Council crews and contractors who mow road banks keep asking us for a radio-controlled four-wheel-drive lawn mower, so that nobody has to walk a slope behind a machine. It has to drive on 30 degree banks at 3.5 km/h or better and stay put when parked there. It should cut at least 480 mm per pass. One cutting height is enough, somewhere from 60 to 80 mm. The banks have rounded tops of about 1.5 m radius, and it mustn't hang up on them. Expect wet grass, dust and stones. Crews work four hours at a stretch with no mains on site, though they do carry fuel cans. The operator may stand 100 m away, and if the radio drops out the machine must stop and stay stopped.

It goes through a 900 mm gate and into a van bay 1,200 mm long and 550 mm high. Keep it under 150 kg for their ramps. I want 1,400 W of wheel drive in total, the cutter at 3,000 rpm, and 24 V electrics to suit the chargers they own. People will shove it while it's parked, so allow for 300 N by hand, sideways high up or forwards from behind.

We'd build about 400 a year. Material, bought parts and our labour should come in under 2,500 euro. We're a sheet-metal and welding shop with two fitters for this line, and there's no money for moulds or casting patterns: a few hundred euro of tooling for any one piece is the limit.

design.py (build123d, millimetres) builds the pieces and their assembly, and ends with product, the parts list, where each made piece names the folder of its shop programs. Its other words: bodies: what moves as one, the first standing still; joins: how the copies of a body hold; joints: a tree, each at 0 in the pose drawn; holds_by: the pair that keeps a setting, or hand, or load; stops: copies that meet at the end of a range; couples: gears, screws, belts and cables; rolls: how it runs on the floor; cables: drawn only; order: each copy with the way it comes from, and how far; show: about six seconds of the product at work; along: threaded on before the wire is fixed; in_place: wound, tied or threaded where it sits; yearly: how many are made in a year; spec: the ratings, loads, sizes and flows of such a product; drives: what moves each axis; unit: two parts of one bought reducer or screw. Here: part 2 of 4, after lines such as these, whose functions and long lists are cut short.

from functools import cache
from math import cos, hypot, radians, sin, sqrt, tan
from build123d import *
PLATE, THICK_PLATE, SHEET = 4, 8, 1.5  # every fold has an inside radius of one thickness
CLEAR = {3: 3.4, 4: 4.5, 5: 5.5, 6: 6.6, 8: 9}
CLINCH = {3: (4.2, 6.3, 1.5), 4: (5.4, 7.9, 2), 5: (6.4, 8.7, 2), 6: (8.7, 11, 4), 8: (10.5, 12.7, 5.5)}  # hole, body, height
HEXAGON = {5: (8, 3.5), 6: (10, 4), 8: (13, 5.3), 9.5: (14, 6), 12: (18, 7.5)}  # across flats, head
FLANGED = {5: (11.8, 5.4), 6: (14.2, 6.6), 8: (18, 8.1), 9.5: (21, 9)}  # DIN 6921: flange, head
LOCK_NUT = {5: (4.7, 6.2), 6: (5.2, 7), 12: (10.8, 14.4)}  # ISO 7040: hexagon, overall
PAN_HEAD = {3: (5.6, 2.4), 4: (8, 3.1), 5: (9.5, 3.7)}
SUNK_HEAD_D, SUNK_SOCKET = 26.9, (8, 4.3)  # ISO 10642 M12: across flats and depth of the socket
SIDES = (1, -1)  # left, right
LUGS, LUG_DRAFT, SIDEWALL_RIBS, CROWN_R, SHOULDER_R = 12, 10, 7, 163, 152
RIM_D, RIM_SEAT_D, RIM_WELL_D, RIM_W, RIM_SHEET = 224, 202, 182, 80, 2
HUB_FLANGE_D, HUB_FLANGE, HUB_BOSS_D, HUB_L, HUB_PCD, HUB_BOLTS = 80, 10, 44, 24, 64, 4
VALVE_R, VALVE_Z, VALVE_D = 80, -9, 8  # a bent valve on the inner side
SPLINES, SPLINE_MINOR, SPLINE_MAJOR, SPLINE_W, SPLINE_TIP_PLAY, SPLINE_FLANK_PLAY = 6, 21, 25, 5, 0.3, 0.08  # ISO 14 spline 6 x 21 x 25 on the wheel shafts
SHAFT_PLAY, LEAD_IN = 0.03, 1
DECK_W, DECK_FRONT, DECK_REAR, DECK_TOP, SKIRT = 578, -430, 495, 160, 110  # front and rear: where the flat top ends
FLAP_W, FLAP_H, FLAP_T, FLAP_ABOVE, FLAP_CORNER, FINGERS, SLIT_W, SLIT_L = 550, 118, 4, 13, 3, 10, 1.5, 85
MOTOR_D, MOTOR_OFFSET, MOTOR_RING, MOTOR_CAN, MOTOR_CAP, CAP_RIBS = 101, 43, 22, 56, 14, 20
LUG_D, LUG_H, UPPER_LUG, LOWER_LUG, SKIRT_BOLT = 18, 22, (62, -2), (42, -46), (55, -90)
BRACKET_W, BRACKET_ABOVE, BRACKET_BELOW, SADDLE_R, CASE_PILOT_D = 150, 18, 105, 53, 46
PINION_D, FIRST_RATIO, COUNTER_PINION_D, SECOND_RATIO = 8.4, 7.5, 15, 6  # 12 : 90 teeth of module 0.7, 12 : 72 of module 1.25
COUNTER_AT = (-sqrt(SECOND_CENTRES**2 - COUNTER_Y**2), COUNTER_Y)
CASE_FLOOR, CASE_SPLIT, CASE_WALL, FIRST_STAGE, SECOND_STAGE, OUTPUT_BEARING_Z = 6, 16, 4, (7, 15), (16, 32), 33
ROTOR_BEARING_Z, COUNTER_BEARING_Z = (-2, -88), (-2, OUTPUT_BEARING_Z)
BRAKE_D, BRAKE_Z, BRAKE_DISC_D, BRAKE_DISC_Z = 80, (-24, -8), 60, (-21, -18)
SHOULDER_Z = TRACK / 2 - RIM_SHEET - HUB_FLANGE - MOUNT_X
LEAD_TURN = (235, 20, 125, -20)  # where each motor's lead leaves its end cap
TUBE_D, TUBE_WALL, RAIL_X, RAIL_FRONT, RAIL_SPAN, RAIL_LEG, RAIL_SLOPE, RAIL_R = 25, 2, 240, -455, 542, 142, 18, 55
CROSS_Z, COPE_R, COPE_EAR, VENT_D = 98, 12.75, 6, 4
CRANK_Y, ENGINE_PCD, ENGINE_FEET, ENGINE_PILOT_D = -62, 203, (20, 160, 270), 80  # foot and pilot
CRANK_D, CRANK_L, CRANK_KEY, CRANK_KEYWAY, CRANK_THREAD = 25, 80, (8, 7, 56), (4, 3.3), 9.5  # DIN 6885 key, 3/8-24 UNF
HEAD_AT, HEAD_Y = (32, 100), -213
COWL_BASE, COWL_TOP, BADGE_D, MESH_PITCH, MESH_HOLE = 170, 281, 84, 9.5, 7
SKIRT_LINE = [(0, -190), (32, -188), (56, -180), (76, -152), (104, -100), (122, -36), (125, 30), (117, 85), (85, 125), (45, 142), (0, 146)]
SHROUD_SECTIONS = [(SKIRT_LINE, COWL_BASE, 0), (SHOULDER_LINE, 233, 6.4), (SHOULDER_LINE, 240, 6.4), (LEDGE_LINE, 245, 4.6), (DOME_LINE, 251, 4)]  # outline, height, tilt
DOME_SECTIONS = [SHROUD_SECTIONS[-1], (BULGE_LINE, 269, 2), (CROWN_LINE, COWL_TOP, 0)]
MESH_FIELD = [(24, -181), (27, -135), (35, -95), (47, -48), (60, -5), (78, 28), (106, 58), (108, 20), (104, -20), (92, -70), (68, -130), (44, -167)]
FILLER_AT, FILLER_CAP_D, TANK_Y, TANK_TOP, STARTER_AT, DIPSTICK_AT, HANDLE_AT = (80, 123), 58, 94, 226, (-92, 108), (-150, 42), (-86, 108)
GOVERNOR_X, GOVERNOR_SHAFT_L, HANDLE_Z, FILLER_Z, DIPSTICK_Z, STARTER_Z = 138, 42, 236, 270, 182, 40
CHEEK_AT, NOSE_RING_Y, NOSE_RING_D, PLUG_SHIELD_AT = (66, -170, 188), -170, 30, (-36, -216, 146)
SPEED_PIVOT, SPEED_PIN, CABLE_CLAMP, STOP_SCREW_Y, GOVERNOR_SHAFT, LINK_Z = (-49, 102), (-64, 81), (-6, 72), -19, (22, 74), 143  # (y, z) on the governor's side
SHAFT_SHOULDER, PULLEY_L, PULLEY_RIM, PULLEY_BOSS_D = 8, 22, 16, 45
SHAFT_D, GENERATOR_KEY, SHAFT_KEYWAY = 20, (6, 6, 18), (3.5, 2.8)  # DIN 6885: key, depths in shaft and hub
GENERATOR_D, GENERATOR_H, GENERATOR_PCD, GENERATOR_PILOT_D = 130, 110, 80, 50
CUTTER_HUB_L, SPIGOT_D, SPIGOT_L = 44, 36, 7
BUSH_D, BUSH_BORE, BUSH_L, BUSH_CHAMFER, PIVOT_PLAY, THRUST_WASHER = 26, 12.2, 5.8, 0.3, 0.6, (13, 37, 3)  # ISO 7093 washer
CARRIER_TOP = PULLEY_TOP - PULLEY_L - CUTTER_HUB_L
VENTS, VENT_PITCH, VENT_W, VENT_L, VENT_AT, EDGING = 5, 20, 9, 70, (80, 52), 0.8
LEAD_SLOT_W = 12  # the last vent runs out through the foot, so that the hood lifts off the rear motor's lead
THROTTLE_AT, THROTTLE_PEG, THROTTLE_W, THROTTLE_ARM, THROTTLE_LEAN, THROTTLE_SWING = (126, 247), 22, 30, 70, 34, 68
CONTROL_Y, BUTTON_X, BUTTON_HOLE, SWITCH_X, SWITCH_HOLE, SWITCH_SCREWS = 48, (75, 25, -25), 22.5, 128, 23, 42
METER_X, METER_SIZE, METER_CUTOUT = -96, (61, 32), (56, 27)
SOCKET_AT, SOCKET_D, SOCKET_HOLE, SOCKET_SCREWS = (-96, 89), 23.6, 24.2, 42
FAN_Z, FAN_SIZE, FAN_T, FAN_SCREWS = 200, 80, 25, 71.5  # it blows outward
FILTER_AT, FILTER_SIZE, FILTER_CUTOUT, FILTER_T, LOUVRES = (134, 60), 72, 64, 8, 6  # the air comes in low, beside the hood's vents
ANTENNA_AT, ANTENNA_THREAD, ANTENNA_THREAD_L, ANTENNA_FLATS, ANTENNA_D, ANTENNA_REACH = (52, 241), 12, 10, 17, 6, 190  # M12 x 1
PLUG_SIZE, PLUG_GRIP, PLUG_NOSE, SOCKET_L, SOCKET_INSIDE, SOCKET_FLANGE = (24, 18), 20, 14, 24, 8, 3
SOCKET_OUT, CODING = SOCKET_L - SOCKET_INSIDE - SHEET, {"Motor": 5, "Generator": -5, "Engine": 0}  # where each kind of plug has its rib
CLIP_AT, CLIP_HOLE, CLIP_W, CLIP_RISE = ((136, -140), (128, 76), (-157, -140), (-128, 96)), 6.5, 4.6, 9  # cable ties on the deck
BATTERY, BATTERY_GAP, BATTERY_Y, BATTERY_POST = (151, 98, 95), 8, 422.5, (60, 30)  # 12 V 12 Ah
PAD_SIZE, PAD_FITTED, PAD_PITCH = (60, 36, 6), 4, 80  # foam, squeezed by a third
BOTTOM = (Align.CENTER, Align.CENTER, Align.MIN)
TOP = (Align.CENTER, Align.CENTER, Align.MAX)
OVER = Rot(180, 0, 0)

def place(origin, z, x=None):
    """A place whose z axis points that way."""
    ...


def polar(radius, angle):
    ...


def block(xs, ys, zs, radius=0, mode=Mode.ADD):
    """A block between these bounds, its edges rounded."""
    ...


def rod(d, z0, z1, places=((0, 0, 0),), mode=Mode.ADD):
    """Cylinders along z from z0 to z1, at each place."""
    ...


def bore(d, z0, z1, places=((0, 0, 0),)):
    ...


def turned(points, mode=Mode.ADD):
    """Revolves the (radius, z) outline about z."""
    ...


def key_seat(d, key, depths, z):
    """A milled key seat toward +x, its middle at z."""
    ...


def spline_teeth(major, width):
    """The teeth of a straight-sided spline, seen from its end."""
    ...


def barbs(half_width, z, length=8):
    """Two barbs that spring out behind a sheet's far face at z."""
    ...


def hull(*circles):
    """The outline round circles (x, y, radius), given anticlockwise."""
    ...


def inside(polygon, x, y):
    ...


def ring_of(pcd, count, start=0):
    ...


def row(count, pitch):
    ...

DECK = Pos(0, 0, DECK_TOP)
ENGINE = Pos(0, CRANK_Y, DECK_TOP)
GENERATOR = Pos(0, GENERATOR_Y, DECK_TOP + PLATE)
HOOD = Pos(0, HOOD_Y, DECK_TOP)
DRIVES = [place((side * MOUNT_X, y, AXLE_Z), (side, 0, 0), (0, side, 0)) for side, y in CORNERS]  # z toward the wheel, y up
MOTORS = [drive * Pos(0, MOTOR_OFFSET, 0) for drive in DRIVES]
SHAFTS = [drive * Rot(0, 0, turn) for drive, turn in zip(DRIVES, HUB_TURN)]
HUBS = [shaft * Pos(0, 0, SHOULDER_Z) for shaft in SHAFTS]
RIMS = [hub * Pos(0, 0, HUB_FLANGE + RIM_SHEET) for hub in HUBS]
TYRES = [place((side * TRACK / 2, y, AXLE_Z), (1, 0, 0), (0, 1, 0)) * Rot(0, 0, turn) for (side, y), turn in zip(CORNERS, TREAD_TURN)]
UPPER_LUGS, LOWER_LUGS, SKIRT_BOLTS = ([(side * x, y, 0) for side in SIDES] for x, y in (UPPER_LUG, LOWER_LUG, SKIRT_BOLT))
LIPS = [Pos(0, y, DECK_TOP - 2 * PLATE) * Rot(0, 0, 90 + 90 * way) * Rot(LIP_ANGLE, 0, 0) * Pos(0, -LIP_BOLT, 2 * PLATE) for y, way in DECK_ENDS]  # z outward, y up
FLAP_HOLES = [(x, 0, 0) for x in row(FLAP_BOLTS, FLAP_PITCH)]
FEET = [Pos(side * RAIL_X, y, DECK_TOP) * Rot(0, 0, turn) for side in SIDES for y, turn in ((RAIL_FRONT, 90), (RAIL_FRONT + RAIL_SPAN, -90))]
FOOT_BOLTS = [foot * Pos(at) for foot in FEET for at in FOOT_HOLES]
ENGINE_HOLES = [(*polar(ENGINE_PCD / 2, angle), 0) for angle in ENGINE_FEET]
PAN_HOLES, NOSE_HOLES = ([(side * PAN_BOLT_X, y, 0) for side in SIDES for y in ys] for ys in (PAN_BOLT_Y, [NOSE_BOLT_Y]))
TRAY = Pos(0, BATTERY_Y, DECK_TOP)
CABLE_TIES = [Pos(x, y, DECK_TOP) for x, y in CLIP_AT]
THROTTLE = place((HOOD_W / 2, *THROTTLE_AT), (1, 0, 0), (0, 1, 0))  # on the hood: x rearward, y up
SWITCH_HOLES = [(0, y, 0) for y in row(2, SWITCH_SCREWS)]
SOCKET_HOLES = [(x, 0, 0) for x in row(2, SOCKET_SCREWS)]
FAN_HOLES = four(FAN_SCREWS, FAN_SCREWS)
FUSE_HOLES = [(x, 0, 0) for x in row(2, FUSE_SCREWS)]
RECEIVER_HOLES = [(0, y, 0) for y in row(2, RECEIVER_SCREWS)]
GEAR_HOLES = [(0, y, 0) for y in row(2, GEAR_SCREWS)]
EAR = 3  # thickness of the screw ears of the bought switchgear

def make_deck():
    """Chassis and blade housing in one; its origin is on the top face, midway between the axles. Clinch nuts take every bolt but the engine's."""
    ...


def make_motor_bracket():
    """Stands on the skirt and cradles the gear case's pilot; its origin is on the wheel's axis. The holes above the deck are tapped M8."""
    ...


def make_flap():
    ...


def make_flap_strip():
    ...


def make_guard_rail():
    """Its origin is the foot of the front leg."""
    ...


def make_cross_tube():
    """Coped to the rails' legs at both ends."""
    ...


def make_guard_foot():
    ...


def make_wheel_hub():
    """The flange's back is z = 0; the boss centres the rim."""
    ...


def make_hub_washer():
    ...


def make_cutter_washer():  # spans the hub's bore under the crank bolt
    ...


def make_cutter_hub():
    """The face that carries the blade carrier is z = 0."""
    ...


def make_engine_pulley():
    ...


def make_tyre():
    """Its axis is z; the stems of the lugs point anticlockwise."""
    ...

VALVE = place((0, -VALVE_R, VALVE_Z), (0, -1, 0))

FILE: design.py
def tube_outline(inset):
    """The room inside the tyre."""
    side = [(RIM_SEAT_D / 2 + inset, 25 - inset), (125, 32 - inset), (142 - inset, 30 - inset), (CROWN_R - 8 - inset, 12)]
    return [(r, -z) for r, z in side] + side[::-1]


def make_inner_tube():
    with BuildPart() as tube:
        for wall, mode in ((0, Mode.ADD), (1.5, Mode.SUBTRACT)):
            well = [(RIM_SEAT_D / 2 + wall, 22 - wall), (RIM_WELL_D / 2 + 2 + wall, 16 - wall), (RIM_WELL_D / 2 + wall, 0)]
            turned(tube_outline(wall) + well + [(r, -z) for r, z in well[-2::-1]], mode)
        rod(VALVE_D, -VALVE_D / 2 - 1, RIM_WELL_D / 2 + 2 - VALVE_R, [VALVE])
        rod(VALVE_D - 1, VALVE_Z, VALVE_Z - 16, [(0, -VALVE_R, 0)])
    return tube.part


def make_rim():
    """Two pressed halves welded back to back; the middle of the disc is z = 0."""
    t, well, seat, bead = RIM_SHEET, RIM_WELL_D / 2, RIM_SEAT_D / 2, RIM_W / 2 - 6
    with BuildPart() as rim:
        with BuildSketch(Plane.XZ):
            with BuildLine():
                Polyline((HUB_BOSS_D / 2 + 0.25, t), (HUB_BOSS_D / 2 + 0.25, 0), (well, 0), (well + 2, 16), (seat, 22), (seat, bead), (RIM_D / 2 - 3, bead), (RIM_D / 2, bead + 3), (RIM_D / 2, RIM_W / 2), (RIM_D / 2 - t, RIM_W / 2))
                FilletPolyline((RIM_D / 2 - t, RIM_W / 2), (RIM_D / 2 - 4, bead + t), (seat - t, bead + t), (seat - t, 23), (well, 17), (well - t, t), (HUB_BOSS_D / 2 + 0.25, t), radius=3.5)
            make_face()
        revolve(axis=Axis.Z)
        mirror(about=Plane.XY)
        bore(CLEAR[8], -t, t, ring_of(HUB_PCD, HUB_BOLTS))
        bore(VALVE_D + 0.3, 0, seat - VALVE_R, [VALVE])
    return rim.part


# ---------------------------------------------------------------- bought: gearmotor

ON_MOTOR, ON_COUNTER = [(0, MOTOR_OFFSET, 0)], [(*COUNTER_AT, 0)]
CAN_END = -MOTOR_RING - MOTOR_CAN
ROTOR_BEARING, INNER_BEARING, OUTPUT_BEARING, SHAFT_SEAL = (10, 26, 8), (17, 40, 12), (30, 55, 13), (30, 42, 5)  # 6000, 6203, 6006
INNER_BEARING_Z, SEAL_Z = CASE_FLOOR - INNER_BEARING[2], OUTPUT_BEARING_Z + OUTPUT_BEARING[2]
FIRST_ROOM, SECOND_ROOM = PINION_D * FIRST_RATIO / 2 + 1.5, COUNTER_PINION_D * SECOND_RATIO / 2 + 2


def first_stage_outline(wall):
    return hull((0, 0, SECOND_ROOM + wall), (0, MOTOR_OFFSET, MOTOR_D / 2 + 1 - CASE_WALL + wall), (*COUNTER_AT, FIRST_ROOM + wall))


def second_stage_outline(wall):
    return hull((0, 0, SECOND_ROOM + wall), (*COUNTER_AT, ROTOR_BEARING[1] / 2 + wall))


def make_gear_case():
    """The brake stands in its motor ring, and its pilot lies in the bracket."""
    lugs = UPPER_LUGS + LOWER_LUGS
    with BuildPart() as case:
        rod(MOTOR_D + 2, -MOTOR_RING, 0, ON_MOTOR)
        rod(CASE_PILOT_D, -THICK_PLATE, 0)
        extrude(first_stage_outline(CASE_WALL), CASE_SPLIT)
        for x, y, _ in lugs:
            extrude(hull((x, y, 8.5), (x / 2, y / 2, 13)), CASE_SPLIT)
        rod(LUG_D, 0, LUG_H, lugs)
        bore(8.5, 0, LUG_H, lugs)
        extrude(Plane.XY.offset(CASE_FLOOR) * first_stage_outline(0), CASE_SPLIT - CASE_FLOOR, mode=Mode.SUBTRACT)
        bore(MOTOR_D - 8, -MOTOR_RING, BRAKE_Z[1], ON_MOTOR)
        bore(ROTOR_BEARING[1], ROTOR_BEARING_Z[0], CASE_FLOOR, ON_MOTOR + ON_COUNTER)
        bore(16, -MOTOR_RING, CASE_FLOOR, ON_MOTOR)
        bore(INNER_BEARING[1], INNER_BEARING_Z, CASE_FLOOR)
    return case.part


def make_gear_cover():
    counter_top = COUNTER_BEARING_Z[1] + ROTOR_BEARING[2]
    ribs = [(*polar(SECOND_ROOM + CASE_WALL + 1, angle), 0) for angle in (25, 75, 205, 270, 335)]
    with BuildPart() as cover:
        extrude(Plane.XY.offset(CASE_SPLIT) * first_stage_outline(CASE_WALL), 3)
        extrude(Plane.XY.offset(CASE_SPLIT) * second_stage_outline(CASE_WALL), OUTPUT_BEARING_Z + 3 - CASE_SPLIT)
        rod(9, CASE_SPLIT, OUTPUT_BEARING_Z + 2, ribs)
        rod(6, CASE_SPLIT, OUTPUT_BEARING_Z + 5, ribs)
        rod(ROTOR_BEARING[1] + 6, OUTPUT_BEARING_Z, counter_top + 3, ON_COUNTER)
        rod(OUTPUT_BEARING[1] + 8, OUTPUT_BEARING_Z, SEAL_Z + 2)
        rod(SHAFT_SEAL[1] + 7, SEAL_Z, SEAL_Z + SHAFT_SEAL[2])
        extrude(Plane.XY.offset(CASE_SPLIT) * second_stage_outline(0), OUTPUT_BEARING_Z - CASE_SPLIT, mode=Mode.SUBTRACT)
        bore(LUG_D + 0.4, CASE_SPLIT, LUG_H, UPPER_LUGS + LOWER_LUGS)
        bore(OUTPUT_BEARING[1], OUTPUT_BEARING_Z, SEAL_Z)
        bore(SHAFT_SEAL[1], SEAL_Z, SEAL_Z + SHAFT_SEAL[2])
        bore(ROTOR_BEARING[1], OUTPUT_BEARING_Z, counter_top, ON_COUNTER)
    return cover.part


def make_brake():  # drawn released, with its coil, springs and pressure plate in one
    """Springs clamp the disc until the coil draws the pressure plate off."""
    with BuildPart() as brake:
        rod(BRAKE_D, *BRAKE_Z)
        bore(BRAKE_DISC_D + 2, BRAKE_DISC_Z[0] - 0.1, BRAKE_DISC_Z[1] + 0.1)
        bore(24, *BRAKE_Z)
    return brake.part


def make_brake_disc():
    """Slides on a square of the armature's shaft."""
    with BuildPart() as disc:
        rod(BRAKE_DISC_D, *BRAKE_DISC_Z)
        block((-5, 5), (-5, 5), BRAKE_DISC_Z, mode=Mode.SUBTRACT)
    return disc.part


def make_motor_can():
    """The steel tube with its four magnets."""
    with BuildPart() as can:
        rod(MOTOR_D, CAN_END, -MOTOR_RING)
        bore(MOTOR_D - 6, CAN_END, -MOTOR_RING)
        with BuildSketch(Plane.XY.offset(CAN_END + 10)):
            Circle(MOTOR_D / 2 - 2)
            Circle(38, mode=Mode.SUBTRACT)
            with PolarLocations(0, 2, angular_range=180):
                Rectangle(MOTOR_D, 12, mode=Mode.SUBTRACT)
        extrude(amount=MOTOR_CAN - 16)
    return can.part


def make_motor_end_cap():
    """Ribbed between a centre ring and a stepped rim."""
    r, end = MOTOR_D / 2, CAN_END - MOTOR_CAP
    with BuildPart() as cap:
        turned([(0, end + 1.5), (9, end + 1.5), (10, end), (14, end), (15, end + 2), (r - 7, end + 3), (r - 6, end + 1), (r - 3.5, end + 1), (r - 3, end + 7), (r + 1, end + 7), (r + 1, CAN_END), (0, CAN_END)])
        with Locations((0, 0, end + 0.5)), PolarLocations(27, CAP_RIBS):
            Box(26, 1.6, 4, align=BOTTOM)
        with Locations((0, r - 2, CAN_END - 6)):
            Box(14, 12, 12)
        bore(ROTOR_BEARING[1], ROTOR_BEARING_Z[1], CAN_END)
    return cap.part


def make_armature():
    r, (front, rear) = ROTOR_BEARING[0] / 2 - SHAFT_PLAY, ROTOR_BEARING_Z
    rear_face, pinion, (square, shoulder) = rear + ROTOR_BEARING[2] + 0.1, PINION_D / 2 - 0.15, (BRAKE_DISC_Z[0] - 1, BRAKE_DISC_Z[1] + 1)
    with BuildPart() as armature:
        turned([(0, rear + 1), (r, rear + 1), (r, rear_face), (7, rear_face), (7, -77), (13, -77), (13, -70), (28, -70), (30, -64), (37.4, -64), (37.4, -30), (30, -30), (28, -26), (7, -26), (7, square), (0, square)])
        block((-5, 5), (-5, 5), (square, shoulder))
        turned([(0, shoulder), (6, shoulder), (6, front - 0.1), (r, front - 0.1), (r, FIRST_STAGE[0]), (pinion, FIRST_STAGE[0]), (pinion, FIRST_STAGE[1]), (0, FIRST_STAGE[1])])
    return armature.part


def make_countershaft():  # teeth left off
    inner, outer = COUNTER_BEARING_Z
    with BuildPart() as shaft:
        rod(ROTOR_BEARING[0] - 2 * SHAFT_PLAY, inner + 1, outer + ROTOR_BEARING[2] - 1)
        rod(PINION_D * FIRST_RATIO - 0.3, *FIRST_STAGE)
        rod(COUNTER_PINION_D - 0.3, inner + ROTOR_BEARING[2] + 0.1, outer - 0.1)
    return shaft.part


SHAFT_END = SHOULDER_Z + HUB_L - 1
SHAFT_THREAD = 20


def make_output_shaft():  # teeth left off
    wheel, (low, high) = COUNTER_PINION_D * SECOND_RATIO - 0.3, SECOND_STAGE
    with BuildPart() as shaft:
        rod(INNER_BEARING[0] - 2 * SHAFT_PLAY, INNER_BEARING_Z + 1, low)
        rod(23, CASE_FLOOR + 0.1, low)
        rod(wheel, low, high)
        for z0, z1 in ((low, low + 5), (high - 5, high)):
            turned([(20, z0), (wheel / 2 - 7, z0), (wheel / 2 - 7, z1), (20, z1)], Mode.SUBTRACT)
        rod(36, high, OUTPUT_BEARING_Z - 0.1)
        rod(OUTPUT_BEARING[0] - 2 * SHAFT_PLAY, high, SHOULDER_Z)
        rod(SPLINE_MINOR - SHAFT_PLAY, SHOULDER_Z, SHAFT_END)
        extrude(Plane.XY.offset(SHOULDER_Z) * spline_teeth(SPLINE_MAJOR - SPLINE_TIP_PLAY, SPLINE_W - SPLINE_FLANK_PLAY), SHAFT_END - SHOULDER_Z)
        turned([(SPLINE_MINOR / 2 - LEAD_IN, SHAFT_END), (SPLINE_MAJOR / 2, SHAFT_END), (SPLINE_MAJOR / 2, SHAFT_END - 3 * LEAD_IN)], Mode.SUBTRACT)
        bore(8, SHAFT_END - SHAFT_THREAD, SHAFT_END)
    return shaft.part


def make_bearing(size):
    """Sealed both sides; also a lip seal."""
    bore_d, outside, width = size
    wall = (outside - bore_d) / 8
    with BuildPart() as bearing:
        rod(outside, 0, width)
        bore(bore_d, 0, width)
        for z, way in ((0, 1), (width, -1)):
            turned([(bore_d / 2 + wall, z), (outside / 2 - wall, z), (outside / 2 - wall, z + way / 2), (bore_d / 2 + wall, z + way / 2)], Mode.SUBTRACT)
    return bearing.part


# ---------------------------------------------------------------- bought: engine

MAIN_BEARING, MAIN_BEARING_Z = (30, 62, 16), (4, 134)  # 6206
ON_HEAD = place((HEAD_AT[0], HEAD_Y, HEAD_AT[1]), (0, -1, 0), (1, 0, 0))
ENGINE_THREAD, CRANK_TAPPED = 20, 32


def cowl_section(line, z, tilt=0):
    """A closed outline through the half line and its mirror image, at height z over the crankshaft and rising rearward."""
    points = line + [(-x, y) for x, y in line[-2:0:-1]]
    return Face(Wire([Edge.make_spline([Vector(x, y, z + y * tan(radians(tilt))) for x, y in points], periodic=True, parameters=list(range(len(points) + 1)))]))


def cowl_scallops():
    """Room for the filler cap and the starter handle."""
    bore(FILLER_CAP_D + 16, COWL_BASE - 1, COWL_TOP + 1, [(*FILLER_AT, 0)])
    bore(106, HANDLE_Z, COWL_TOP + 1, [(HANDLE_AT[0] - 14, HANDLE_AT[1] - 2, 0)])


def make_engine_shroud():
    with BuildPart() as shroud:
        loft([cowl_section(*section) for section in SHROUD_SECTIONS], ruled=True)
        extrude(Plane.XY.offset(COWL_BASE - 1) * hull((0, -22, 102), (0, -135, 42)), COWL_TOP - COWL_BASE, mode=Mode.SUBTRACT)
        block((-62, 140), (TANK_Y - 2, 170), (COWL_BASE - 1, TANK_TOP + 2), mode=Mode.SUBTRACT)
        for side in SIDES:
            with BuildSketch(Plane.YZ.offset(side * 119)):
                Polygon((-70, 196), (50, 200), (56, 230), (-70, 217), align=None)
            extrude(amount=side * 12, mode=Mode.SUBTRACT)
        with BuildSketch(Plane.XZ.offset(194)):
            with Locations((0, 188)), GridLocations(11, 1, 5, 1):
                Rectangle(5, 22)
        extrude(amount=30, mode=Mode.SUBTRACT)
        for side in SIDES:
            with BuildSketch(Plane((side * CHEEK_AT[0], *CHEEK_AT[1:]), z_dir=(side * 0.8, -0.6, 0), x_dir=(0.6, side * 0.8, 0))):
                RectangleRounded(40, 18, 7)
            extrude(amount=30, mode=Mode.SUBTRACT)
        cowl_scallops()
    return shroud.part


def make_intake_cover():
    """The dome over the fan, with two fields of honeycomb, two ladders of slots, a round badge recess and a ring on its nose."""
    cells = [(MESH_PITCH * (i + j % 2 / 2), MESH_PITCH * cos(radians(30)) * j) for i in range(12) for j in range(-23, 8)]
    with BuildPart() as dome:
        loft([cowl_section(*section) for section in DOME_SECTIONS])
    with BuildPart() as seams:
        with BuildSketch(Plane.XY.offset(TANK_TOP + 12)):
            with Locations((0, NOSE_RING_Y)):
                Circle(NOSE_RING_D / 2)
                Circle(NOSE_RING_D / 2 - 1.5, mode=Mode.SUBTRACT)
        extrude(amount=COWL_TOP - TANK_TOP)
        add(Pos(0, 0, -1.2) * dome.part, mode=Mode.SUBTRACT)
    with BuildPart() as cover:
        add(dome.part)
        add(seams.part, mode=Mode.SUBTRACT)
        cowl_scallops()
        bore(124, TANK_TOP, COWL_TOP - 8)
        bore(BADGE_D, COWL_TOP - 0.8, COWL_TOP)
        with BuildSketch(Plane.XY.offset(TANK_TOP)):
            for radius in (49, 57):
                for start, arc in ((35, 32), (113, 32), (240, 14), (286, 14)):
                    SlotArc(CenterArc((0, 0), radius, start, arc, mode=Mode.PRIVATE), 4)
            with Locations((0, -101)), GridLocations(1, 18, 1, 6):
                Rectangle(15, 10)
            with Locations((0, 86)), GridLocations(1, 13, 1, 6):
                Rectangle(24, 7)
            with Locations(*[(side * x, y) for x, y in cells if inside(MESH_FIELD, x, y) for side in SIDES]):
                RegularPolygon(MESH_HOLE / 2, 6, major_radius=False, rotation=30)
        extrude(amount=COWL_TOP - TANK_TOP + 1, mode=Mode.SUBTRACT)
    return cover.part


def make_crankcase():
    """Sump, crankcase, finned cylinder, head and blower plate."""
    x, z = HEAD_AT
    with BuildPart() as case:
        turned([(0, -3), (ENGINE_PILOT_D / 2, -3), (ENGINE_PILOT_D / 2, 8), (92, 8), (98, 44), (106, 44), (106, 54), (96, 54), (92, 128), (60, 150), (60, COWL_BASE - 3), (0, COWL_BASE - 3)])
        rod(24, 0, 26, ENGINE_HOLES)
        rod(15, 36, 106, ring_of(200, 8, 10))
        extrude(cowl_section(SKIRT_LINE, COWL_BASE), -3, dir=(0, 0, 1))
        block((-62, 140), (TANK_Y - 2, 170), (COWL_BASE - 10, COWL_BASE), mode=Mode.SUBTRACT)
        block((x - 58, x + 28), (-170, -70), (z - 42, z + 42), 20)
        for y in row(8, 9):
            block((x - 74, x + 44), (y - 129, y - 126), (z - 58, z + 54))
        block((x - 56, x + 52), (HEAD_Y, -166), (z - 52, z + 52), 8)
        block((x + 40, 92), (-190, -150), (z - 18, z + 18))  # carburettor
        block((-62, x - 50), (-196, -172), (z - 12, z + 12))  # exhaust port
        block((-40, 80), (60, TANK_Y), (112, 140))  # tank bracket
        block((STARTER_AT[0] - 12, -50), (50, STARTER_AT[1] + 12), (30, STARTER_Z))  # starter bracket
        block((80, GOVERNOR_X), (-50, -36), (80, 100))  # governor boss
        block((DIPSTICK_AT[0] - 12, -85), (DIPSTICK_AT[1] - 12, DIPSTICK_AT[1] + 12), (30, 56), 6)
        rod(22, 50, DIPSTICK_Z, [(*DIPSTICK_AT, 0)])
        rod(26, 86, 112, [place((0, 0, 52), (0.8, 0.6, 0))])  # drain boss
        bore(16, 108, 112, [place((0, 0, 52), (0.8, 0.6, 0))])
        bore(164, MAIN_BEARING_Z[0] + MAIN_BEARING[2], 122)
        bore(MAIN_BEARING[1], MAIN_BEARING_Z[0], MAIN_BEARING_Z[1] + MAIN_BEARING[2])
        bore(MAIN_BEARING[0] + 1, -3, COWL_BASE)
        bore(8, 0, ENGINE_THREAD, ENGINE_HOLES)
        bore(8, -GOVERNOR_SHAFT_L, 0, on_governor(GOVERNOR_SHAFT))
    return case.part


def make_crankshaft():  # with webs and flywheel fan; the bought engine's piston, rod and valves are left off
    low, high = MAIN_BEARING_Z[0] + MAIN_BEARING[2] + 0.1, MAIN_BEARING_Z[1] - 0.1
    with BuildPart() as crank:
        rod(CRANK_D - SHAFT_PLAY, -CRANK_L, -SHAFT_SHOULDER)
        chamfer(crank.edges().filter_by(GeomType.CIRCLE).sort_by(Axis.Z)[0], LEAD_IN)
        for z0, z1 in ((-SHAFT_SHOULDER, low), (high, COWL_BASE + 30)):
            rod(MAIN_BEARING[0] - 2 * SHAFT_PLAY, z0, z1)
        for z0, z1 in ((low, 70), (112, high)):
            rod(36, z0, z1)
        for z in (66, 104):
            extrude(Plane.XY.offset(z) * hull((0, 22, 42), (0, -28, 22)), 14)
        rod(30, 70, 112, [(0, -28, 0)])
        rod(156, COWL_BASE + 4, COWL_BASE + 26)
        with Locations((0, 0, COWL_BASE + 26)), PolarLocations(58, 12):
            Box(36, 3, 22, align=BOTTOM)
        key_seat(CRANK_D, CRANK_KEY, CRANK_KEYWAY, -(SHAFT_SHOULDER + CRANK_L) / 2 + 4)
        bore(CRANK_THREAD, -CRANK_L, CRANK_TAPPED - CRANK_L)
    return crank.part


def make_valve_cover():
    with BuildPart() as cover:
        with BuildSketch():
            RectangleRounded(90, 92, 16)
            with GridLocations(74, 74, 2, 2):
                Circle(11)
        extrude(amount=5)
        for z, size, corner in ((5, (72, 84), 22), (19, (62, 76), 19), (25, (48, 64), 14)):
            with BuildSketch(Plane.XY.offset(z)):
                RectangleRounded(*size, corner)
        loft(ruled=True)
        with BuildSketch(Plane.XY.offset(25)):
            RectangleRounded(22, 56, 5)
        extrude(amount=1)
        with BuildSketch(Plane.XY.offset(5)):
            with GridLocations(76, 76, 2, 2):
                RegularPolygon(5, 6)
        extrude(amount=6)
    return cover.part


def make_plug_cap():
    with BuildPart() as cap:
        block((-42, HEAD_AT[0] - 56), (-204, -182), (128, 164), 6)
        block((-42, -10), (-226, HEAD_Y - 1), (146, 166), 5)
        block((-40, -28), (-220, -190), (148, 162), 3)
    return cap.part


def make_plug_shield():
    """The bright sleeve under the spark plug's cap."""
    with BuildPart() as shield:
        turned([(0, 0), (7, 0), (10, -4), (10, -40), (11, -41), (11, -47), (8, -48), (8, -72), (0, -72)])
        block((-1, 1), (-12, -9), (-38, -6), mode=Mode.SUBTRACT)
    return shield.part


def make_air_filter():
    """Housing and snap-on lid."""
    with BuildPart() as housing:
        block((92, 160), (-213, -84), (58, 165), 5)
        block((152, 176), (-217, -80), (54, 176), 7)
        with BuildSketch(Plane.YZ.offset(176)):
            with Locations((-148, 115)):
                RectangleRounded(129, 114, 8)
        with BuildSketch(Plane.YZ.offset(191)):
            with Locations((-148, 109)):
                RectangleRounded(123, 100, 8)
        loft()
        block((188, 196), (-178, -117), (108, 124), 2)
        rod(11, 0, 7, [place((112, -213, 104), (0, -1, 0))])
    return housing.part


def make_muffler():
    with BuildPart() as muffler:
        block((-150, -62), (-214, -98), (44, 144), 14)
        for x in row(4, 15):
            with BuildSketch(Plane.YZ.offset(x - 110)):
                with Locations((-156, 94)):
                    RectangleRounded(122, 104, 16)
            extrude(amount=4, both=True)
        rod(16, 0, 17, [place((-150, y, 94), (-1, 0, 0)) for y in (-190, -120)])
        outlet = [place((-150, -155, 94), (-1, 0, 0))]
        rod(30, 0, 14, outlet)
        bore(24, 2, 14, outlet)
    return muffler.part


def make_muffler_guard():
    with BuildPart() as guard:
        block((-169, -70), (-230, -86), (34, 154), 10)
        block((-167, -60), (-228, -88), (36, 152), 8, Mode.SUBTRACT)
        block((-84, -60), (-240, -80), (30, 160), mode=Mode.SUBTRACT)
        for z0, z1, x0 in ((54, 140, -159), (30, 54, -100)):
            block((x0, -60), (-240, -220), (z0, z1), mode=Mode.SUBTRACT)
        for x in row(4, 18):
            block((x - 128, x - 119), (-214, -100), (148, 160), mode=Mode.SUBTRACT)
        for z in (50, 66, 122, 138):
            for y0, y1 in ((-216, -162), (-154, -100)):
                block((-172, -165), (y0, y1), (z - 5, z + 5), mode=Mode.SUBTRACT)
        block((-172, -165), (-178, -132), (78, 110), mode=Mode.SUBTRACT)
        bore(8, -4, 4, [place((x, -229, 45), (0, 1, 0)) for x in (-132, -116)])
    return guard.part


def make_fuel_tank():
    """With its filler neck and its hose."""
    with BuildPart() as tank:
        block((-60, 122), (TANK_Y, 164), (108, TANK_TOP), 16)
        rod(FILLER_CAP_D - 8, TANK_TOP - 16, FILLER_Z, [(*FILLER_AT, 0)])
        rod(FILLER_CAP_D - 2, 250, 256, [(*FILLER_AT, 0)])
        with BuildLine() as hose:
            FilletPolyline((110, TANK_Y + 22, 116), (116, 60, 100), (116, -36, 90), radius=60)
        with BuildSketch(Plane(hose.line @ 0, z_dir=hose.line % 0)):
            Circle(4)
        sweep(path=hose.line)
        block((100, 130), (-50, -35.5), (80, 100), mode=Mode.SUBTRACT)
        block((-57, 119), (TANK_Y + 3, 161), (111, TANK_TOP - 3), 13, Mode.SUBTRACT)
        bore(FILLER_CAP_D - 16, TANK_TOP - 20, FILLER_Z, [(*FILLER_AT, 0)])
    return tank.part


def make_fuel_cap():
    r = FILLER_CAP_D / 2
    with BuildPart() as cap:
        turned([(0, 0), (r, 0), (r, 20), (r - 4, 24), (r - 8, 24), (r - 9, 26), (0, 26)])
        bore(3, 3, 26, ring_of(FILLER_CAP_D + 1, 24))
    return cap.part


def make_dipstick():
    with BuildPart() as cap:
        rod(36, 0, 14)
        block((-21, 21), (-5, 5), (6, 30), 4)
    return cap.part


def make_starter_handle():
    with BuildPart() as handle:
        with Locations((0, 0, 22)):
            Box(15, 96, 17, rotation=(-9, 0, 0))
        fillet(handle.edges(), 6)
        rod(12, 0, 18)
        bore(7, 24, 34)  # for the rope's knot
    return handle.part


STARTER_STUD = (0, 38, 60)


def make_starter_motor():
    with BuildPart() as starter:
        rod(58, 0, 96)
        rod(40, 96, 124)
        rod(6, 20, STARTER_STUD[1], [place((0, 0, STARTER_STUD[2]), (0, 1, 0))])
    return starter.part


def on_governor(*spots):
    return [place((GOVERNOR_X, y, z), (1, 0, 0)) for y, z in spots]


def make_governor_plate():
    """Carries the speed lever, which works through a curved slot, and a bracket behind it."""
    with BuildPart() as plate:
        for ys, zs in (((-75, -15), (59, 123)), ((33, 100), (124, 168)), ((-75, 40), (157, 166)), ((-75, -71), (120, 160)), ((-16, 0), (59, 80))):
            block((GOVERNOR_X, GOVERNOR_X + 2), ys, zs)
        block((GOVERNOR_X + 1, GOVERNOR_X + 5), (60, 92), (152, 157), 1.5)
        with BuildSketch(Plane.YZ.offset(GOVERNOR_X)):
            SlotArc(CenterArc(SPEED_PIVOT, 17, 225, 95, mode=Mode.PRIVATE), 3)
        extrude(amount=2, mode=Mode.SUBTRACT)
        rod(11, 0, 7, on_governor((42, 150)))
    return plate.part


def make_speed_linkage():
    """The speed lever's pivot and pin, the throttle cable's core and clamp, and the stop screw."""
    x = GOVERNOR_X + 2
    with BuildPart() as linkage:
        with BuildSketch(Plane.YZ.offset(x)):
            with BuildLine() as core:
                Polyline((STOP_SCREW_Y, 120), SPEED_PIVOT, SPEED_PIN, CABLE_CLAMP)
            trace(core.line, 2)
        extrude(amount=2)
        rod(10, 2, 8, on_governor(SPEED_PIVOT))
        rod(6, 2, 10, on_governor(SPEED_PIN))
        block((x, x + 10), (CABLE_CLAMP[0] - 6, CABLE_CLAMP[0] + 4), (CABLE_CLAMP[1] - 8, CABLE_CLAMP[1] + 12), 2)
        block((x, x + 9), (STOP_SCREW_Y - 6, STOP_SCREW_Y + 6), (119, 123))
        rod(4, 123, 137, [(x + 5, STOP_SCREW_Y, 0)])
        rod(8, 137, 140, [(x + 5, STOP_SCREW_Y, 0)])
    return linkage.part


def make_governor_arm():
    """On its shaft from the crankcase, with the link rod to the carburettor."""
    y, z = GOVERNOR_SHAFT
    with BuildPart() as arm:
        extrude(Plane.YZ.offset(GOVERNOR_X - 6) * hull((y, z, 8), (y - 2, LINK_Z, 3)), 2)
        rod(8, -GOVERNOR_SHAFT_L, 0, on_governor(GOVERNOR_SHAFT))
        rod(2, 0, 100, [place((GOVERNOR_X - 5, y - 2, LINK_Z), (0, -1, 0))])
    return arm.part


# ---------------------------------------------------------------- bought: generator and electrics

GENERATOR_SHOULDER = -PLATE - SHAFT_SHOULDER
GENERATOR_END = GENERATOR_SHOULDER - PULLEY_L + 1
GENERATOR_STUDS = [(x, 0, GENERATOR_H) for x in (-52, 52)]

def make_generator():  # with its rectifier and regulator on top
    with BuildPart() as housing:
        for d, z0, z1 in ((GENERATOR_PILOT_D, -3, 0), (GENERATOR_D, 0, 24), (GENERATOR_D - 8, 24, 86), (GENERATOR_D, 86, GENERATOR_H)):
            rod(d, z0, z1)
        block((-38, 38), (-34, 34), (GENERATOR_H, GENERATOR_H + 12))
        for x in row(8, 10):
            block((x - 1, x + 1), (-34, 34), (GENERATOR_H + 12, GENERATOR_H + 26))
        rod(6, 0, 14, GENERATOR_STUDS)
        bore(82, 24, 86)
        bore(25, -3, 102)
        bore(6, 0, 14, ring_of(GENERATOR_PCD, 4, 45))
    return housing.part


def make_generator_rotor():
    with BuildPart() as rotor:
        rod(SHAFT_D - SHAFT_PLAY, GENERATOR_END, GENERATOR_SHOULDER)
        chamfer(rotor.edges().filter_by(GeomType.CIRCLE).sort_by(Axis.Z)[0], LEAD_IN)
        rod(25 - 2 * SHAFT_PLAY, GENERATOR_SHOULDER, 101)
        rod(80, 24.2, 85.8)
        key_seat(SHAFT_D, GENERATOR_KEY, SHAFT_KEYWAY, (GENERATOR_SHOULDER + GENERATOR_END) / 2)
        bore(8, GENERATOR_END, GENERATOR_END + SHAFT_THREAD)
    return rotor.part


def make_battery():
    with BuildPart() as battery:
        Box(*BATTERY, align=BOTTOM)
        fillet(battery.edges().filter_by(Axis.Z), 3)
        rod(11, BATTERY[2], BATTERY[2] + 6, [(BATTERY_POST[0], side * BATTERY_POST[1], 0) for side in SIDES])
    return battery.part


def make_battery_pad():
    with BuildPart() as pad:
        Box(*PAD_SIZE, align=BOTTOM)
    return pad.part


def make_throttle_housing():
    """Its origin is the lever's pivot on the hood's side."""
    with BuildPart() as housing:
        with BuildSketch() as outline:
            with BuildLine():
                Polyline((-43, 3), (-43, -22), (-33, -35), (33, -35), (39, 5))
                ThreePointArc((39, 5), (-1, 26), (-43, 3))
            make_face()
            fillet(outline.vertices(), 6)
        extrude(amount=THROTTLE_W)
        fillet(housing.faces().sort_by(Axis.Z)[-1].edges(), 3)
        for y in (-16, -24):
            block((-34, 30), (y - 0.8, y + 0.8), (THROTTLE_W - 1, THROTTLE_W), mode=Mode.SUBTRACT)
        with BuildSketch(Plane.XY.offset(THROTTLE_W / 2)):
            Circle(14)
            for turn in (THROTTLE_LEAN, -THROTTLE_LEAN):
                Rectangle(12, 50, align=(Align.CENTER, Align.MIN), rotation=turn)
            Polygon((0, 0), polar(50, 90 - THROTTLE_LEAN), polar(50, 90 + THROTTLE_LEAN), align=None)
        extrude(amount=3, both=True, mode=Mode.SUBTRACT)
        rod(12, 0, THROTTLE_W)
        rod(6, -4, 0, [(0, -THROTTLE_PEG, 0)])
        rod(8, 38, 50, [place((0, -20, THROTTLE_W / 2), (-1, 0, 0))])
        bore(6.4, 0, THROTTLE_W)
    return housing.part


def make_throttle_lever():
    """Its arm points along y."""
    with BuildPart() as lever:
        rod(26, -3, 3)
        block((-6, 6), (0, 36), (-3, 3))
        block((-7, 7), (34, THROTTLE_ARM), (-6, 8), 3)
        rod(16, -21, 35, [(0, THROTTLE_ARM, 0)])
        fillet(lever.edges().filter_by(GeomType.CIRCLE).sort_by(Axis.Z)[-1], 3)
        bore(10, -21, -8, [(0, THROTTLE_ARM, 0)])
        bore(12.1, -3, 3)
    return lever.part


BUTTON_THREAD, BUTTON_BODY, TAG_PITCH, TAG_L = 22, 40, 10, 7


def make_button_body(bezel, contacts=1):
    with BuildPart() as body:
        turned([(0, -BUTTON_BODY), (9.5, -BUTTON_BODY), (9.5, -16), (BUTTON_THREAD / 2, -16), (BUTTON_THREAD / 2, 0), (14.5, 0), (14.5, bezel - 1), (13.5, bezel), (11.5, bezel), (11.5, 2), (0, 2)])
        with Locations((0, 0, -BUTTON_BODY)), GridLocations(TAG_PITCH, TAG_PITCH, 2, contacts):
            Box(1, 4.8, TAG_L, align=TOP)
    return body.part


def make_button_cap(height):
    with BuildPart() as cap:
        rod(23, 0, height)
        fillet(cap.edges().sort_by(Axis.Z)[-1], 1.5)
    return cap.part


def make_button_nut():
    with BuildPart() as nut:
        with BuildSketch():
            RegularPolygon(13.5, 6, major_radius=False)
        extrude(amount=5)
        bore(BUTTON_THREAD, 0, 5)
    return nut.part


SWITCH_STUDS = [(x, 0, -58) for x in (-11, 11)]
NECK_R, NECK_L, SWITCH_EAR = 11, 22, 7
NECK = [(NECK_R, -6), (NECK_R - 0.6, -5), (NECK_R - 0.6, -3), (NECK_R, -3), (NECK_R, 0)]  # the groove that the cap's bead snaps into


def make_master_switch():
    """A battery isolator, switched off: its key is out and its cap on. The back of the panel is z = 0."""
    with BuildPart() as switch:
        extrude(hull((0, -SWITCH_SCREWS / 2, 7), (0, 0, 15)), -SWITCH_EAR)
        extrude(hull((0, SWITCH_SCREWS / 2, 7), (0, 0, 15)), -SWITCH_EAR)
        rod(30, -40, 0)
        block((-20, 20), (-12, 12), (-42, -10), 4)
        rod(8, 0, 18, SWITCH_STUDS)
        turned([(0, 0), *[(r, z + NECK_L) for r, z in [(NECK_R, -NECK_L), *NECK]], (0, NECK_L)])
        bore(CLEAR[5], -SWITCH_EAR, 0, SWITCH_HOLES)
    return switch.part


def make_switch_cap():
    """The rubber cap, with its pull tab and its tether."""
    with BuildPart() as cap:
        turned([(0, 16), (11, 16), (13, 14), (13, 2), (14.5, 2), (14.5, -6), *NECK, (0, 0)])
        block((-7, 7), (-27, -10), (11, 14), 1)
        with BuildSketch(Plane.YZ):
            with Locations((24, 4)):
                Circle(13)
                Circle(11, mode=Mode.SUBTRACT)
        extrude(amount=3, both=True)
    return cap.part


def make_meter():
    """Snaps into the panel by two barbs."""
    x, y = METER_CUTOUT[0] / 2 - 0.3, METER_CUTOUT[1] / 2 - 0.3
    with BuildPart() as meter:
        with BuildSketch():
            RectangleRounded(*METER_SIZE, 2)
        extrude(amount=3)
        with BuildSketch():
            RectangleRounded(2 * x, 2 * y, 1)
        extrude(amount=-18)
        barbs(x, -SHEET)
        block((-23, 23), (-7, 5), (2, 3), mode=Mode.SUBTRACT)
        add(make_meter_window(), mode=Mode.SUBTRACT)
        rod(4, 3, 3.8, [(dx, 10, 0) for dx in (-4, -16)])
    return meter.part


def make_meter_window():
    with BuildPart() as window:
        block((-24, 24), (-8, 6), (1.2, 2.2))
    return window.part


def make_charging_socket():
    """An XLR socket under a sprung flap."""
    with BuildPart() as socket:
        for x, _, _ in SOCKET_HOLES:
            extrude(hull((x, 0, 6), (0, 0, 16)), EAR)
        rod(SOCKET_D, -22, 0)
        rod(30, EAR, 9)
        block((-10, 10), (-19, -12), (1, 10), 2)
        block((-6, 6), (12, 20), (6, 9), 1)
        bore(CLEAR[3], 0, EAR, SOCKET_HOLES)
    return socket.part


BREAKER_STUDS = [(0, y, 34) for y in (-14, 14)]
CONTACTOR_STUDS = [(x, 0, 56) for x in (-11, 11)]
STUD_L = 12


def make_breaker():
    with BuildPart() as breaker:
        block((-24, 24), (-37, 37), (0, EAR))
        block((-24, 24), (-23, 23), (0, BREAKER_STUDS[0][2]), 2)
        rod(6, 0, STUD_L, BREAKER_STUDS)
        rod(9, 0, 5, [(14, 0, BREAKER_STUDS[0][2])])
        bore(CLEAR[5], 0, EAR, GEAR_HOLES)
    return breaker.part


def make_contactor():
    with BuildPart() as contactor:
        block((-14, 14), (-37, 37), (0, EAR))
        rod(44, 0, CONTACTOR_STUDS[0][2])
        rod(6, 0, STUD_L, CONTACTOR_STUDS)
        bore(CLEAR[5], 0, EAR, GEAR_HOLES)
    return contactor.part


def make_relay():  # ISO 7588 plug-in relay with a screw tab
    with BuildPart() as relay:
        block((-8, 8), (-8, 10), (0, EAR))
        block((-14, 14), (9, 36), (0, 28), 1.5)
        for x in (-8, 0, 8):
            block((x - 0.4, x + 0.4), (36, 46), (11, 17))
        bore(CLEAR[5], 0, EAR)
    return relay.part


FUSE_STUD = (-34, 0, 18)


def fuse_ways(ways, pitch):
    return [x + 6 for x in row(ways, pitch)]


def make_fuse_block(ways, pitch):
    """One stud feeds all its fuses; each has its outlet below it."""
    with BuildPart() as fuses:
        block((-52, 52), (-13, 13), (0, EAR))
        block((-40, 40), (-13, 13), (0, FUSE_STUD[2]), 1.5)
        rod(5, 0, 10, [FUSE_STUD])
        for x in fuse_ways(ways, pitch):
            block((x - pitch / 6, x + pitch / 6), (-12, 5), (FUSE_STUD[2], 30))
        bore(CLEAR[5], 0, EAR, FUSE_HOLES)
    return fuses.part


def make_receiver():
    with BuildPart() as receiver:
        block((-6, 6), (-31, 31), (0, EAR))
        block((-13, 13), (-21, 21), (0, 15), 1.5)
        bore(CLEAR[3], 0, EAR, RECEIVER_HOLES)
    return receiver.part


def make_tilt_switch():
    """Opens when the mower overturns, whichever way it falls."""
    with BuildPart() as switch:
        block((-8, 8), (-8, 10), (0, EAR))
        block((-10, 10), (9, 33), (0, 15), 1.5)
        bore(CLEAR[5], 0, EAR)
    return switch.part


def make_fan():  # its rotor is drawn in one with its frame
    with BuildPart() as fan:
        with BuildSketch():
            RectangleRounded(FAN_SIZE, FAN_SIZE, 4)
            Circle(FAN_SIZE / 2 - 2, mode=Mode.SUBTRACT)
        extrude(amount=FAN_T)
        rod(32, 0, FAN_T - 2)
        with PolarLocations(0, 2, angular_range=180):
            Box(FAN_SIZE - 2, 3, 3, align=BOTTOM)
        with Locations((0, 0, FAN_T / 2 + 1)), PolarLocations(25, 7):
            Box(23, 20, 1, rotation=(40, 0, 0))
        bore(CLEAR[4], 0, FAN_T, FAN_HOLES)
    return fan.part


def make_filter():  # its mat is left off
    """Snaps into the wall, whose outer face is z = 0; the louvres shed water."""
    spigot = FILTER_CUTOUT - 0.6
    with BuildPart() as grille:
        with BuildSketch():
            RectangleRounded(FILTER_SIZE, FILTER_SIZE, 4)
        extrude(amount=FILTER_T)
        with BuildSketch():
            RectangleRounded(spigot, spigot, 1)
        extrude(amount=-FILTER_T)
        barbs(spigot / 2, -SHEET, 20)
        with Locations(*[(0, y, FILTER_T / 2) for y in row(LOUVRES, 9)]):
            Box(spigot - 6, 4.5, 2 * FILTER_T, rotation=(35, 0, 0), mode=Mode.SUBTRACT)
        block((3 - spigot / 2, spigot / 2 - 3), (3 - spigot / 2, spigot / 2 - 3), (-FILTER_T, 1), mode=Mode.SUBTRACT)
    return grille.part


def plug_nose(kind, play):
    """The nose with its coding rib and its latch; the socket's mouth is z = 0."""
    x, y = PLUG_SIZE[0] / 2 - 2 - play, PLUG_SIZE[1] / 2 - 3 - play
    with BuildPart() as nose:
        block((-x, x), (-y, y), (play - PLUG_NOSE, 0))
        block((CODING[kind] - 1.5 + play, CODING[kind] + 1.5 - play), (-y - 1.5, 0), (play - PLUG_NOSE, 0))
        with BuildSketch(Plane.YZ):
            Polygon((0, -5), (0, -9), (y, -9), (y + 0.7, -5), align=None)
        extrude(amount=3 - play, both=True)
    return nose.part


def make_lead_plug(kind):
    with BuildPart() as plug:
        with BuildSketch():
            RectangleRounded(*PLUG_SIZE, 1)
        extrude(amount=PLUG_GRIP)
        block((-4, 4), (0, PLUG_SIZE[1] / 2 + 2), (1, 12), 0.8)  # the latch's release
        add(plug_nose(kind, 0.1))
    return plug.part


def make_lead_socket(kind):
    """Its mouth is z = 0."""
    with BuildPart() as socket:
        with BuildSketch():
            RectangleRounded(*PLUG_SIZE, 1)
        extrude(amount=-SOCKET_L)
        add(plug_nose(kind, 0), mode=Mode.SUBTRACT)
    return socket.part


def make_wall_socket(kind):
    """Snaps into the box's wall, where its flange seals."""
    with BuildPart() as socket:
        add(make_lead_socket(kind))
        with BuildSketch(Plane.XY.offset(-SOCKET_OUT)):
            RectangleRounded(*[length + 2 * SOCKET_FLANGE for length in PLUG_SIZE], 2)
        extrude(amount=SOCKET_FLANGE)
        barbs(PLUG_SIZE[0] / 2, -SOCKET_OUT - SHEET)
        add(plug_nose(kind, 0), mode=Mode.SUBTRACT)
    return socket.part


MOTOR_LEAD_D = 8


def make_cable_tie():
    """Its arrowhead snaps into the deck, whose top face is z = 0; the lead runs along y."""
    stem, eye = CLIP_HOLE / 2 - 0.1, [place((0, 0, CLIP_RISE), (0, 1, 0))]
    with BuildPart() as tie:
        turned([(0, -PLATE - 5), (stem - 1, -PLATE - 5), (stem + 0.6, -PLATE), (stem, -PLATE), (stem, 0), (7, 0), (5, 4.5), (0, 4.5)])
        rod(MOTOR_LEAD_D + 3, -CLIP_W / 2, CLIP_W / 2, eye)
        bore(MOTOR_LEAD_D + 0.2, -CLIP_W, CLIP_W, eye)
    return tie.part


def make_antenna():
    """Its radiating tip stands clear of the steel hood, in the gap behind the engine's plastic cowl. The face that seals on the wall is z = 0."""
    stud, whip = ANTENNA_THREAD / 2, ANTENNA_D / 2
    with BuildPart() as antenna:
        turned([(0, -ANTENNA_THREAD_L), (stud, -ANTENNA_THREAD_L), (stud, 20), (whip, 50), (whip, ANTENNA_REACH), (0, ANTENNA_REACH)])
        fillet(antenna.edges().filter_by(GeomType.CIRCLE).sort_by(Axis.Z)[-1], 2)
        hexagon(ANTENNA_FLATS, 0, 6)
    return antenna.part


def make_antenna_nut():
    with BuildPart() as nut:
        hexagon(ANTENNA_FLATS, 0, 4)
        bore(ANTENNA_THREAD, 0, 4)
    return nut.part


def make_slot_edging():
    """Lines the vent slot that a rear motor's lead passes; the hood's outer face is z = 0, and x is up."""
    with BuildPart() as edging:
        for z, high, more in ((0, EDGING, 4 * EDGING), (-SHEET, SHEET, 0), (-SHEET - EDGING, EDGING, 2 * EDGING)):
            with BuildSketch(Plane.XY.offset(z)):
                SlotOverall(VENT_L + more, LEAD_SLOT_W + more)
                SlotOverall(VENT_L - 2 * EDGING, LEAD_SLOT_W - 2 * EDGING, mode=Mode.SUBTRACT)
                with Locations((LEAD_SLOT_W - VENT_L / 2, 0)):
                    Rectangle(VENT_L, VENT_L, align=(Align.MAX, Align.CENTER), mode=Mode.SUBTRACT)
            extrude(amount=high)
    return edging.part


# ---------------------------------------------------------------- bought: fasteners


def hexagon(across_flats, z0, z1):
    """A chamfered hexagon."""
    r = across_flats / 2
    with BuildPart() as head:
        with BuildSketch(Plane.XY.offset(z0)):
            RegularPolygon(r, 6, major_radius=False)
        extrude(amount=z1 - z0)
        turned([(0, z0), (1.2 * r, z0), (1.2 * r, z1 - r / 8), (r, z1), (0, z1)], Mode.INTERSECT)
    add(head.part)


@cache
def make_hex_bolt(d, length):
    with BuildPart() as bolt:
        hexagon(HEXAGON[d][0], 0, HEXAGON[d][1])
        rod(d, -length, 0)
    return bolt.part


@cache
def make_flange_bolt(d, length):
    flange, head = FLANGED[d]
    with BuildPart() as bolt:
        hexagon(HEXAGON[d][0], 0, head)
        turned([(0, -length), (d / 2, -length), (d / 2, 0), (flange / 2, 0), (flange / 2, d / 6), (d / 2, d / 3), (0, d / 3)])
    return bolt.part


@cache
def make_pan_screw(d, length):
    head, high = PAN_HEAD[d]
    with BuildPart() as screw:
        turned([(0, -length), (d / 2, -length), (d / 2, 0), (head / 2, 0), (head / 2, high / 2), (head / 3, high), (0, high)])
        with Locations((0, 0, high)), PolarLocations(0, 2, angular_range=180):
            Box(d, d / 5, high / 2, align=TOP, mode=Mode.SUBTRACT)
    return screw.part


def make_sunk_screw(d, length):
    with BuildPart() as screw:
        turned([(0, -length), (d / 2, -length), (d / 2, (d - SUNK_HEAD_D) / 2), (SUNK_HEAD_D / 2, 0), (0, 0)])
        with BuildSketch():
            RegularPolygon(SUNK_SOCKET[0] / 2, 6, major_radius=False)
        extrude(amount=-SUNK_SOCKET[1], mode=Mode.SUBTRACT)
    return screw.part


@cache
def make_lock_nut(d):
    body, overall = LOCK_NUT[d]
    with BuildPart() as nut:
        hexagon(HEXAGON[d][0], 0, body)
        rod(0.9 * HEXAGON[d][0], body, overall)
        bore(d, 0, overall)
    return nut.part


@cache
def make_clinch_nut(d):
    hole, body, high = CLINCH[d]
    with BuildPart() as nut:
        turned([(d / 2, -0.9), (hole / 2, -0.9), (hole / 2, 0), (body / 2, 0), (body / 2, high), (d / 2, high)])
    return nut.part


def make_ring(bore_d, outside, high):
    with BuildPart() as ring:
        rod(outside, 0, high)
        bore(bore_d, 0, high)
    return ring.part


def make_key(size):
    """DIN 6885 A: it lies along z and rises toward +x."""
    with BuildPart() as key:
        with BuildSketch(Plane((0, 0, 0), x_dir=(0, 0, 1), z_dir=(1, 0, 0))):
            SlotOverall(size[2], size[0])
        extrude(amount=size[1])
    return key.part


# ---------------------------------------------------------------- assembly


def up(z):
    return Pos(0, 0, z)


def under(z):
    """That far down, and turned over."""
    return Pos(0, 0, -z) * OVER


def put(piece, *places):
    return [spot * piece for spot in places]


def each(bases, *steps):
    """Every base with every spot of the first step, moved on by the others."""
    spots = [base * (at if isinstance(at, Location) else Pos(at)) for base in bases for at in steps[0]]
    for step in steps[1:]:
        spots = [spot * step for spot in spots]
    return spots


ENGINE_PULLEY, GENERATOR_PULLEY = ENGINE * under(SHAFT_SHOULDER), GENERATOR * under(-GENERATOR_SHOULDER)
CRANK_WASHER = Pos(0, CRANK_Y, CARRIER_TOP) * under(SPIGOT_L)
HUB_WASHERS = [*(hub * up(HUB_L) for hub in HUBS), GENERATOR_PULLEY * up(PULLEY_L)]
LEVER = HOOD * THROTTLE * up(THROTTLE_W / 2)
CLAMP = TRAY * up(SHEET + BATTERY[2] + PAD_FITTED)
PIVOT_TOP = BUSH_L + THRUST_WASHER[2] + THICK_PLATE

if __name__ == "__main__":
    assembly = Compound(children=[
        DECK * make_deck(),  # Deck-1
        *put(make_clinch_nut(6), *each([DECK], PAN_HOLES + NOSE_HOLES)),  # Deck clinch nut
        *put(make_cable_tie(), *CABLE_TIES),  # Cable tie
        *put(make_flap(), *LIPS),  # Flap
        *put(make_flap_strip(), *each(LIPS, [up(FLAP_T)])),  # Flap strip
        *put(make_flange_bolt(6, 20), *each(LIPS, FLAP_HOLES, up(FLAP_T + PLATE))),  # Flap bolt
        *put(make_clinch_nut(6), *each(LIPS, FLAP_HOLES, under(PLATE))),  # Flap nut
        *put(make_guard_foot(), *FEET),  # Guard foot
        *put(make_guard_rail(), *(Pos(side * RAIL_X, RAIL_FRONT, DECK_TOP + THICK_PLATE) for side in SIDES)),  # Guard rail
        Pos(0, RAIL_FRONT, DECK_TOP + THICK_PLATE + CROSS_Z) * make_cross_tube(),  # Cross tube-1
        *put(make_flange_bolt(8, 20), *each(FOOT_BOLTS, [up(THICK_PLATE)])),  # Guard bolt
        *put(make_clinch_nut(8), *each(FOOT_BOLTS, [under(PLATE)])),  # Guard nut
        *put(make_motor_bracket(), *each(DRIVES, [up(-THICK_PLATE)])),  # Motor bracket
        *put(make_flange_bolt(8, 25), *each(DRIVES, SKIRT_BOLTS)),  # Bracket bolt
        *put(make_clinch_nut(8), *each(DRIVES, SKIRT_BOLTS + LOWER_LUGS, under(THICK_PLATE + PLATE))),  # Bracket nut
        *put(make_gear_case(), *DRIVES),  # Gear case
        *put(make_gear_cover(), *DRIVES),  # Gear cover
        *put(make_motor_can(), *MOTORS),  # Motor can
        *put(make_motor_end_cap(), *(motor * Rot(0, 0, turn) for motor, turn in zip(MOTORS, LEAD_TURN))),  # Motor end cap
        *put(make_armature(), *MOTORS),  # Armature
        *put(make_brake(), *MOTORS),  # Brake
        *put(make_brake_disc(), *MOTORS),  # Brake disc
        *put(make_countershaft(), *each(DRIVES, ON_COUNTER)),  # Countershaft
        *put(make_output_shaft(), *SHAFTS),  # Output shaft
        *put(make_bearing(ROTOR_BEARING), *each(MOTORS, [up(z) for z in ROTOR_BEARING_Z])),  # Armature bearing 6000
        *put(make_bearing(ROTOR_BEARING), *each(DRIVES, [Pos(*COUNTER_AT, z) for z in COUNTER_BEARING_Z])),  # Countershaft bearing 6000
        *put(make_bearing(INNER_BEARING), *each(DRIVES, [up(INNER_BEARING_Z)])),  # Inner bearing 6203
        *put(make_bearing(OUTPUT_BEARING), *each(DRIVES, [up(OUTPUT_BEARING_Z)])),  # Output bearing 6006
        *put(make_bearing(SHAFT_SEAL), *each(DRIVES, [up(SEAL_Z)])),  # Lip seal
        *put(make_flange_bolt(8, 45), *each(DRIVES, UPPER_LUGS + LOWER_LUGS, up(LUG_H))),  # Gearmotor bolt, thread lock
        *put(make_wheel_hub(), *HUBS),  # Wheel hub
        *put(make_hub_washer(), *HUB_WASHERS),  # Hub washer
        *put(make_flange_bolt(8, 20), *each(HUB_WASHERS, [up(PLATE)])),  # Centre bolt, thread lock
        *put(make_rim(), *RIMS),  # Rim
        *put(make_tyre(), *TYRES),  # Tyre
        *put(make_inner_tube(), *RIMS),  # Inner tube
        *put(make_hex_bolt(8, 16), *each(RIMS, ring_of(HUB_PCD, HUB_BOLTS), up(RIM_SHEET))),  # Wheel bolt, thread lock
        ENGINE * make_crankcase(),  # Crankcase-1
        ENGINE * make_crankshaft(),  # Crankshaft-1
        *put(make_bearing(MAIN_BEARING), *each([ENGINE], [up(z) for z in MAIN_BEARING_Z])),  # Main bearing 6206
        ENGINE * make_engine_shroud(),  # Engine shroud-1
        ENGINE * make_intake_cover(),  # Intake cover-1
        ENGINE * ON_HEAD * make_valve_cover(),  # Valve cover-1
        ENGINE * make_plug_cap(),  # Spark plug cap-1
        ENGINE * Pos(PLUG_SHIELD_AT) * make_plug_shield(),  # Spark plug shield-1
        ENGINE * make_air_filter(),  # Air filter-1
        ENGINE * make_muffler(),  # Muffler-1
        ENGINE * make_muffler_guard(),  # Muffler guard-1
        ENGINE * make_fuel_tank(),  # Fuel tank-1
        ENGINE * Pos(*FILLER_AT, FILLER_Z) * make_fuel_cap(),  # Fuel cap-1
        ENGINE * Pos(*DIPSTICK_AT, DIPSTICK_Z) * make_dipstick(),  # Dipstick-1
        ENGINE * Pos(*HANDLE_AT, HANDLE_Z) * make_starter_handle(),  # Starter handle-1
        ENGINE * Pos(*STARTER_AT, STARTER_Z) * make_starter_motor(),  # Starter motor-1
        ENGINE * make_governor_plate(),  # Governor plate-1
        ENGINE * make_speed_linkage(),  # Speed linkage-1
        ENGINE * make_governor_arm(),  # Governor arm-1
        *put(make_flange_bolt(8, 20), *each([ENGINE], ENGINE_HOLES, under(PLATE))),  # Engine bolt, thread lock
        ENGINE * Pos(CRANK_D / 2 - CRANK_KEYWAY[0], 0, -(SHAFT_SHOULDER + CRANK_L) / 2 + 4) * make_key(CRANK_KEY),  # Crank key-1
        ENGINE_PULLEY * make_engine_pulley(),  # Engine pulley-1
        Pos(0, CRANK_Y, CARRIER_TOP) * make_cutter_hub(),  # Cutter hub-1
        CRANK_WASHER * make_cutter_washer(),  # Cutter washer-1
        CRANK_WASHER * up(THICK_PLATE) * make_flange_bolt(CRANK_THREAD, 32),  # Crank bolt, thread lock-1
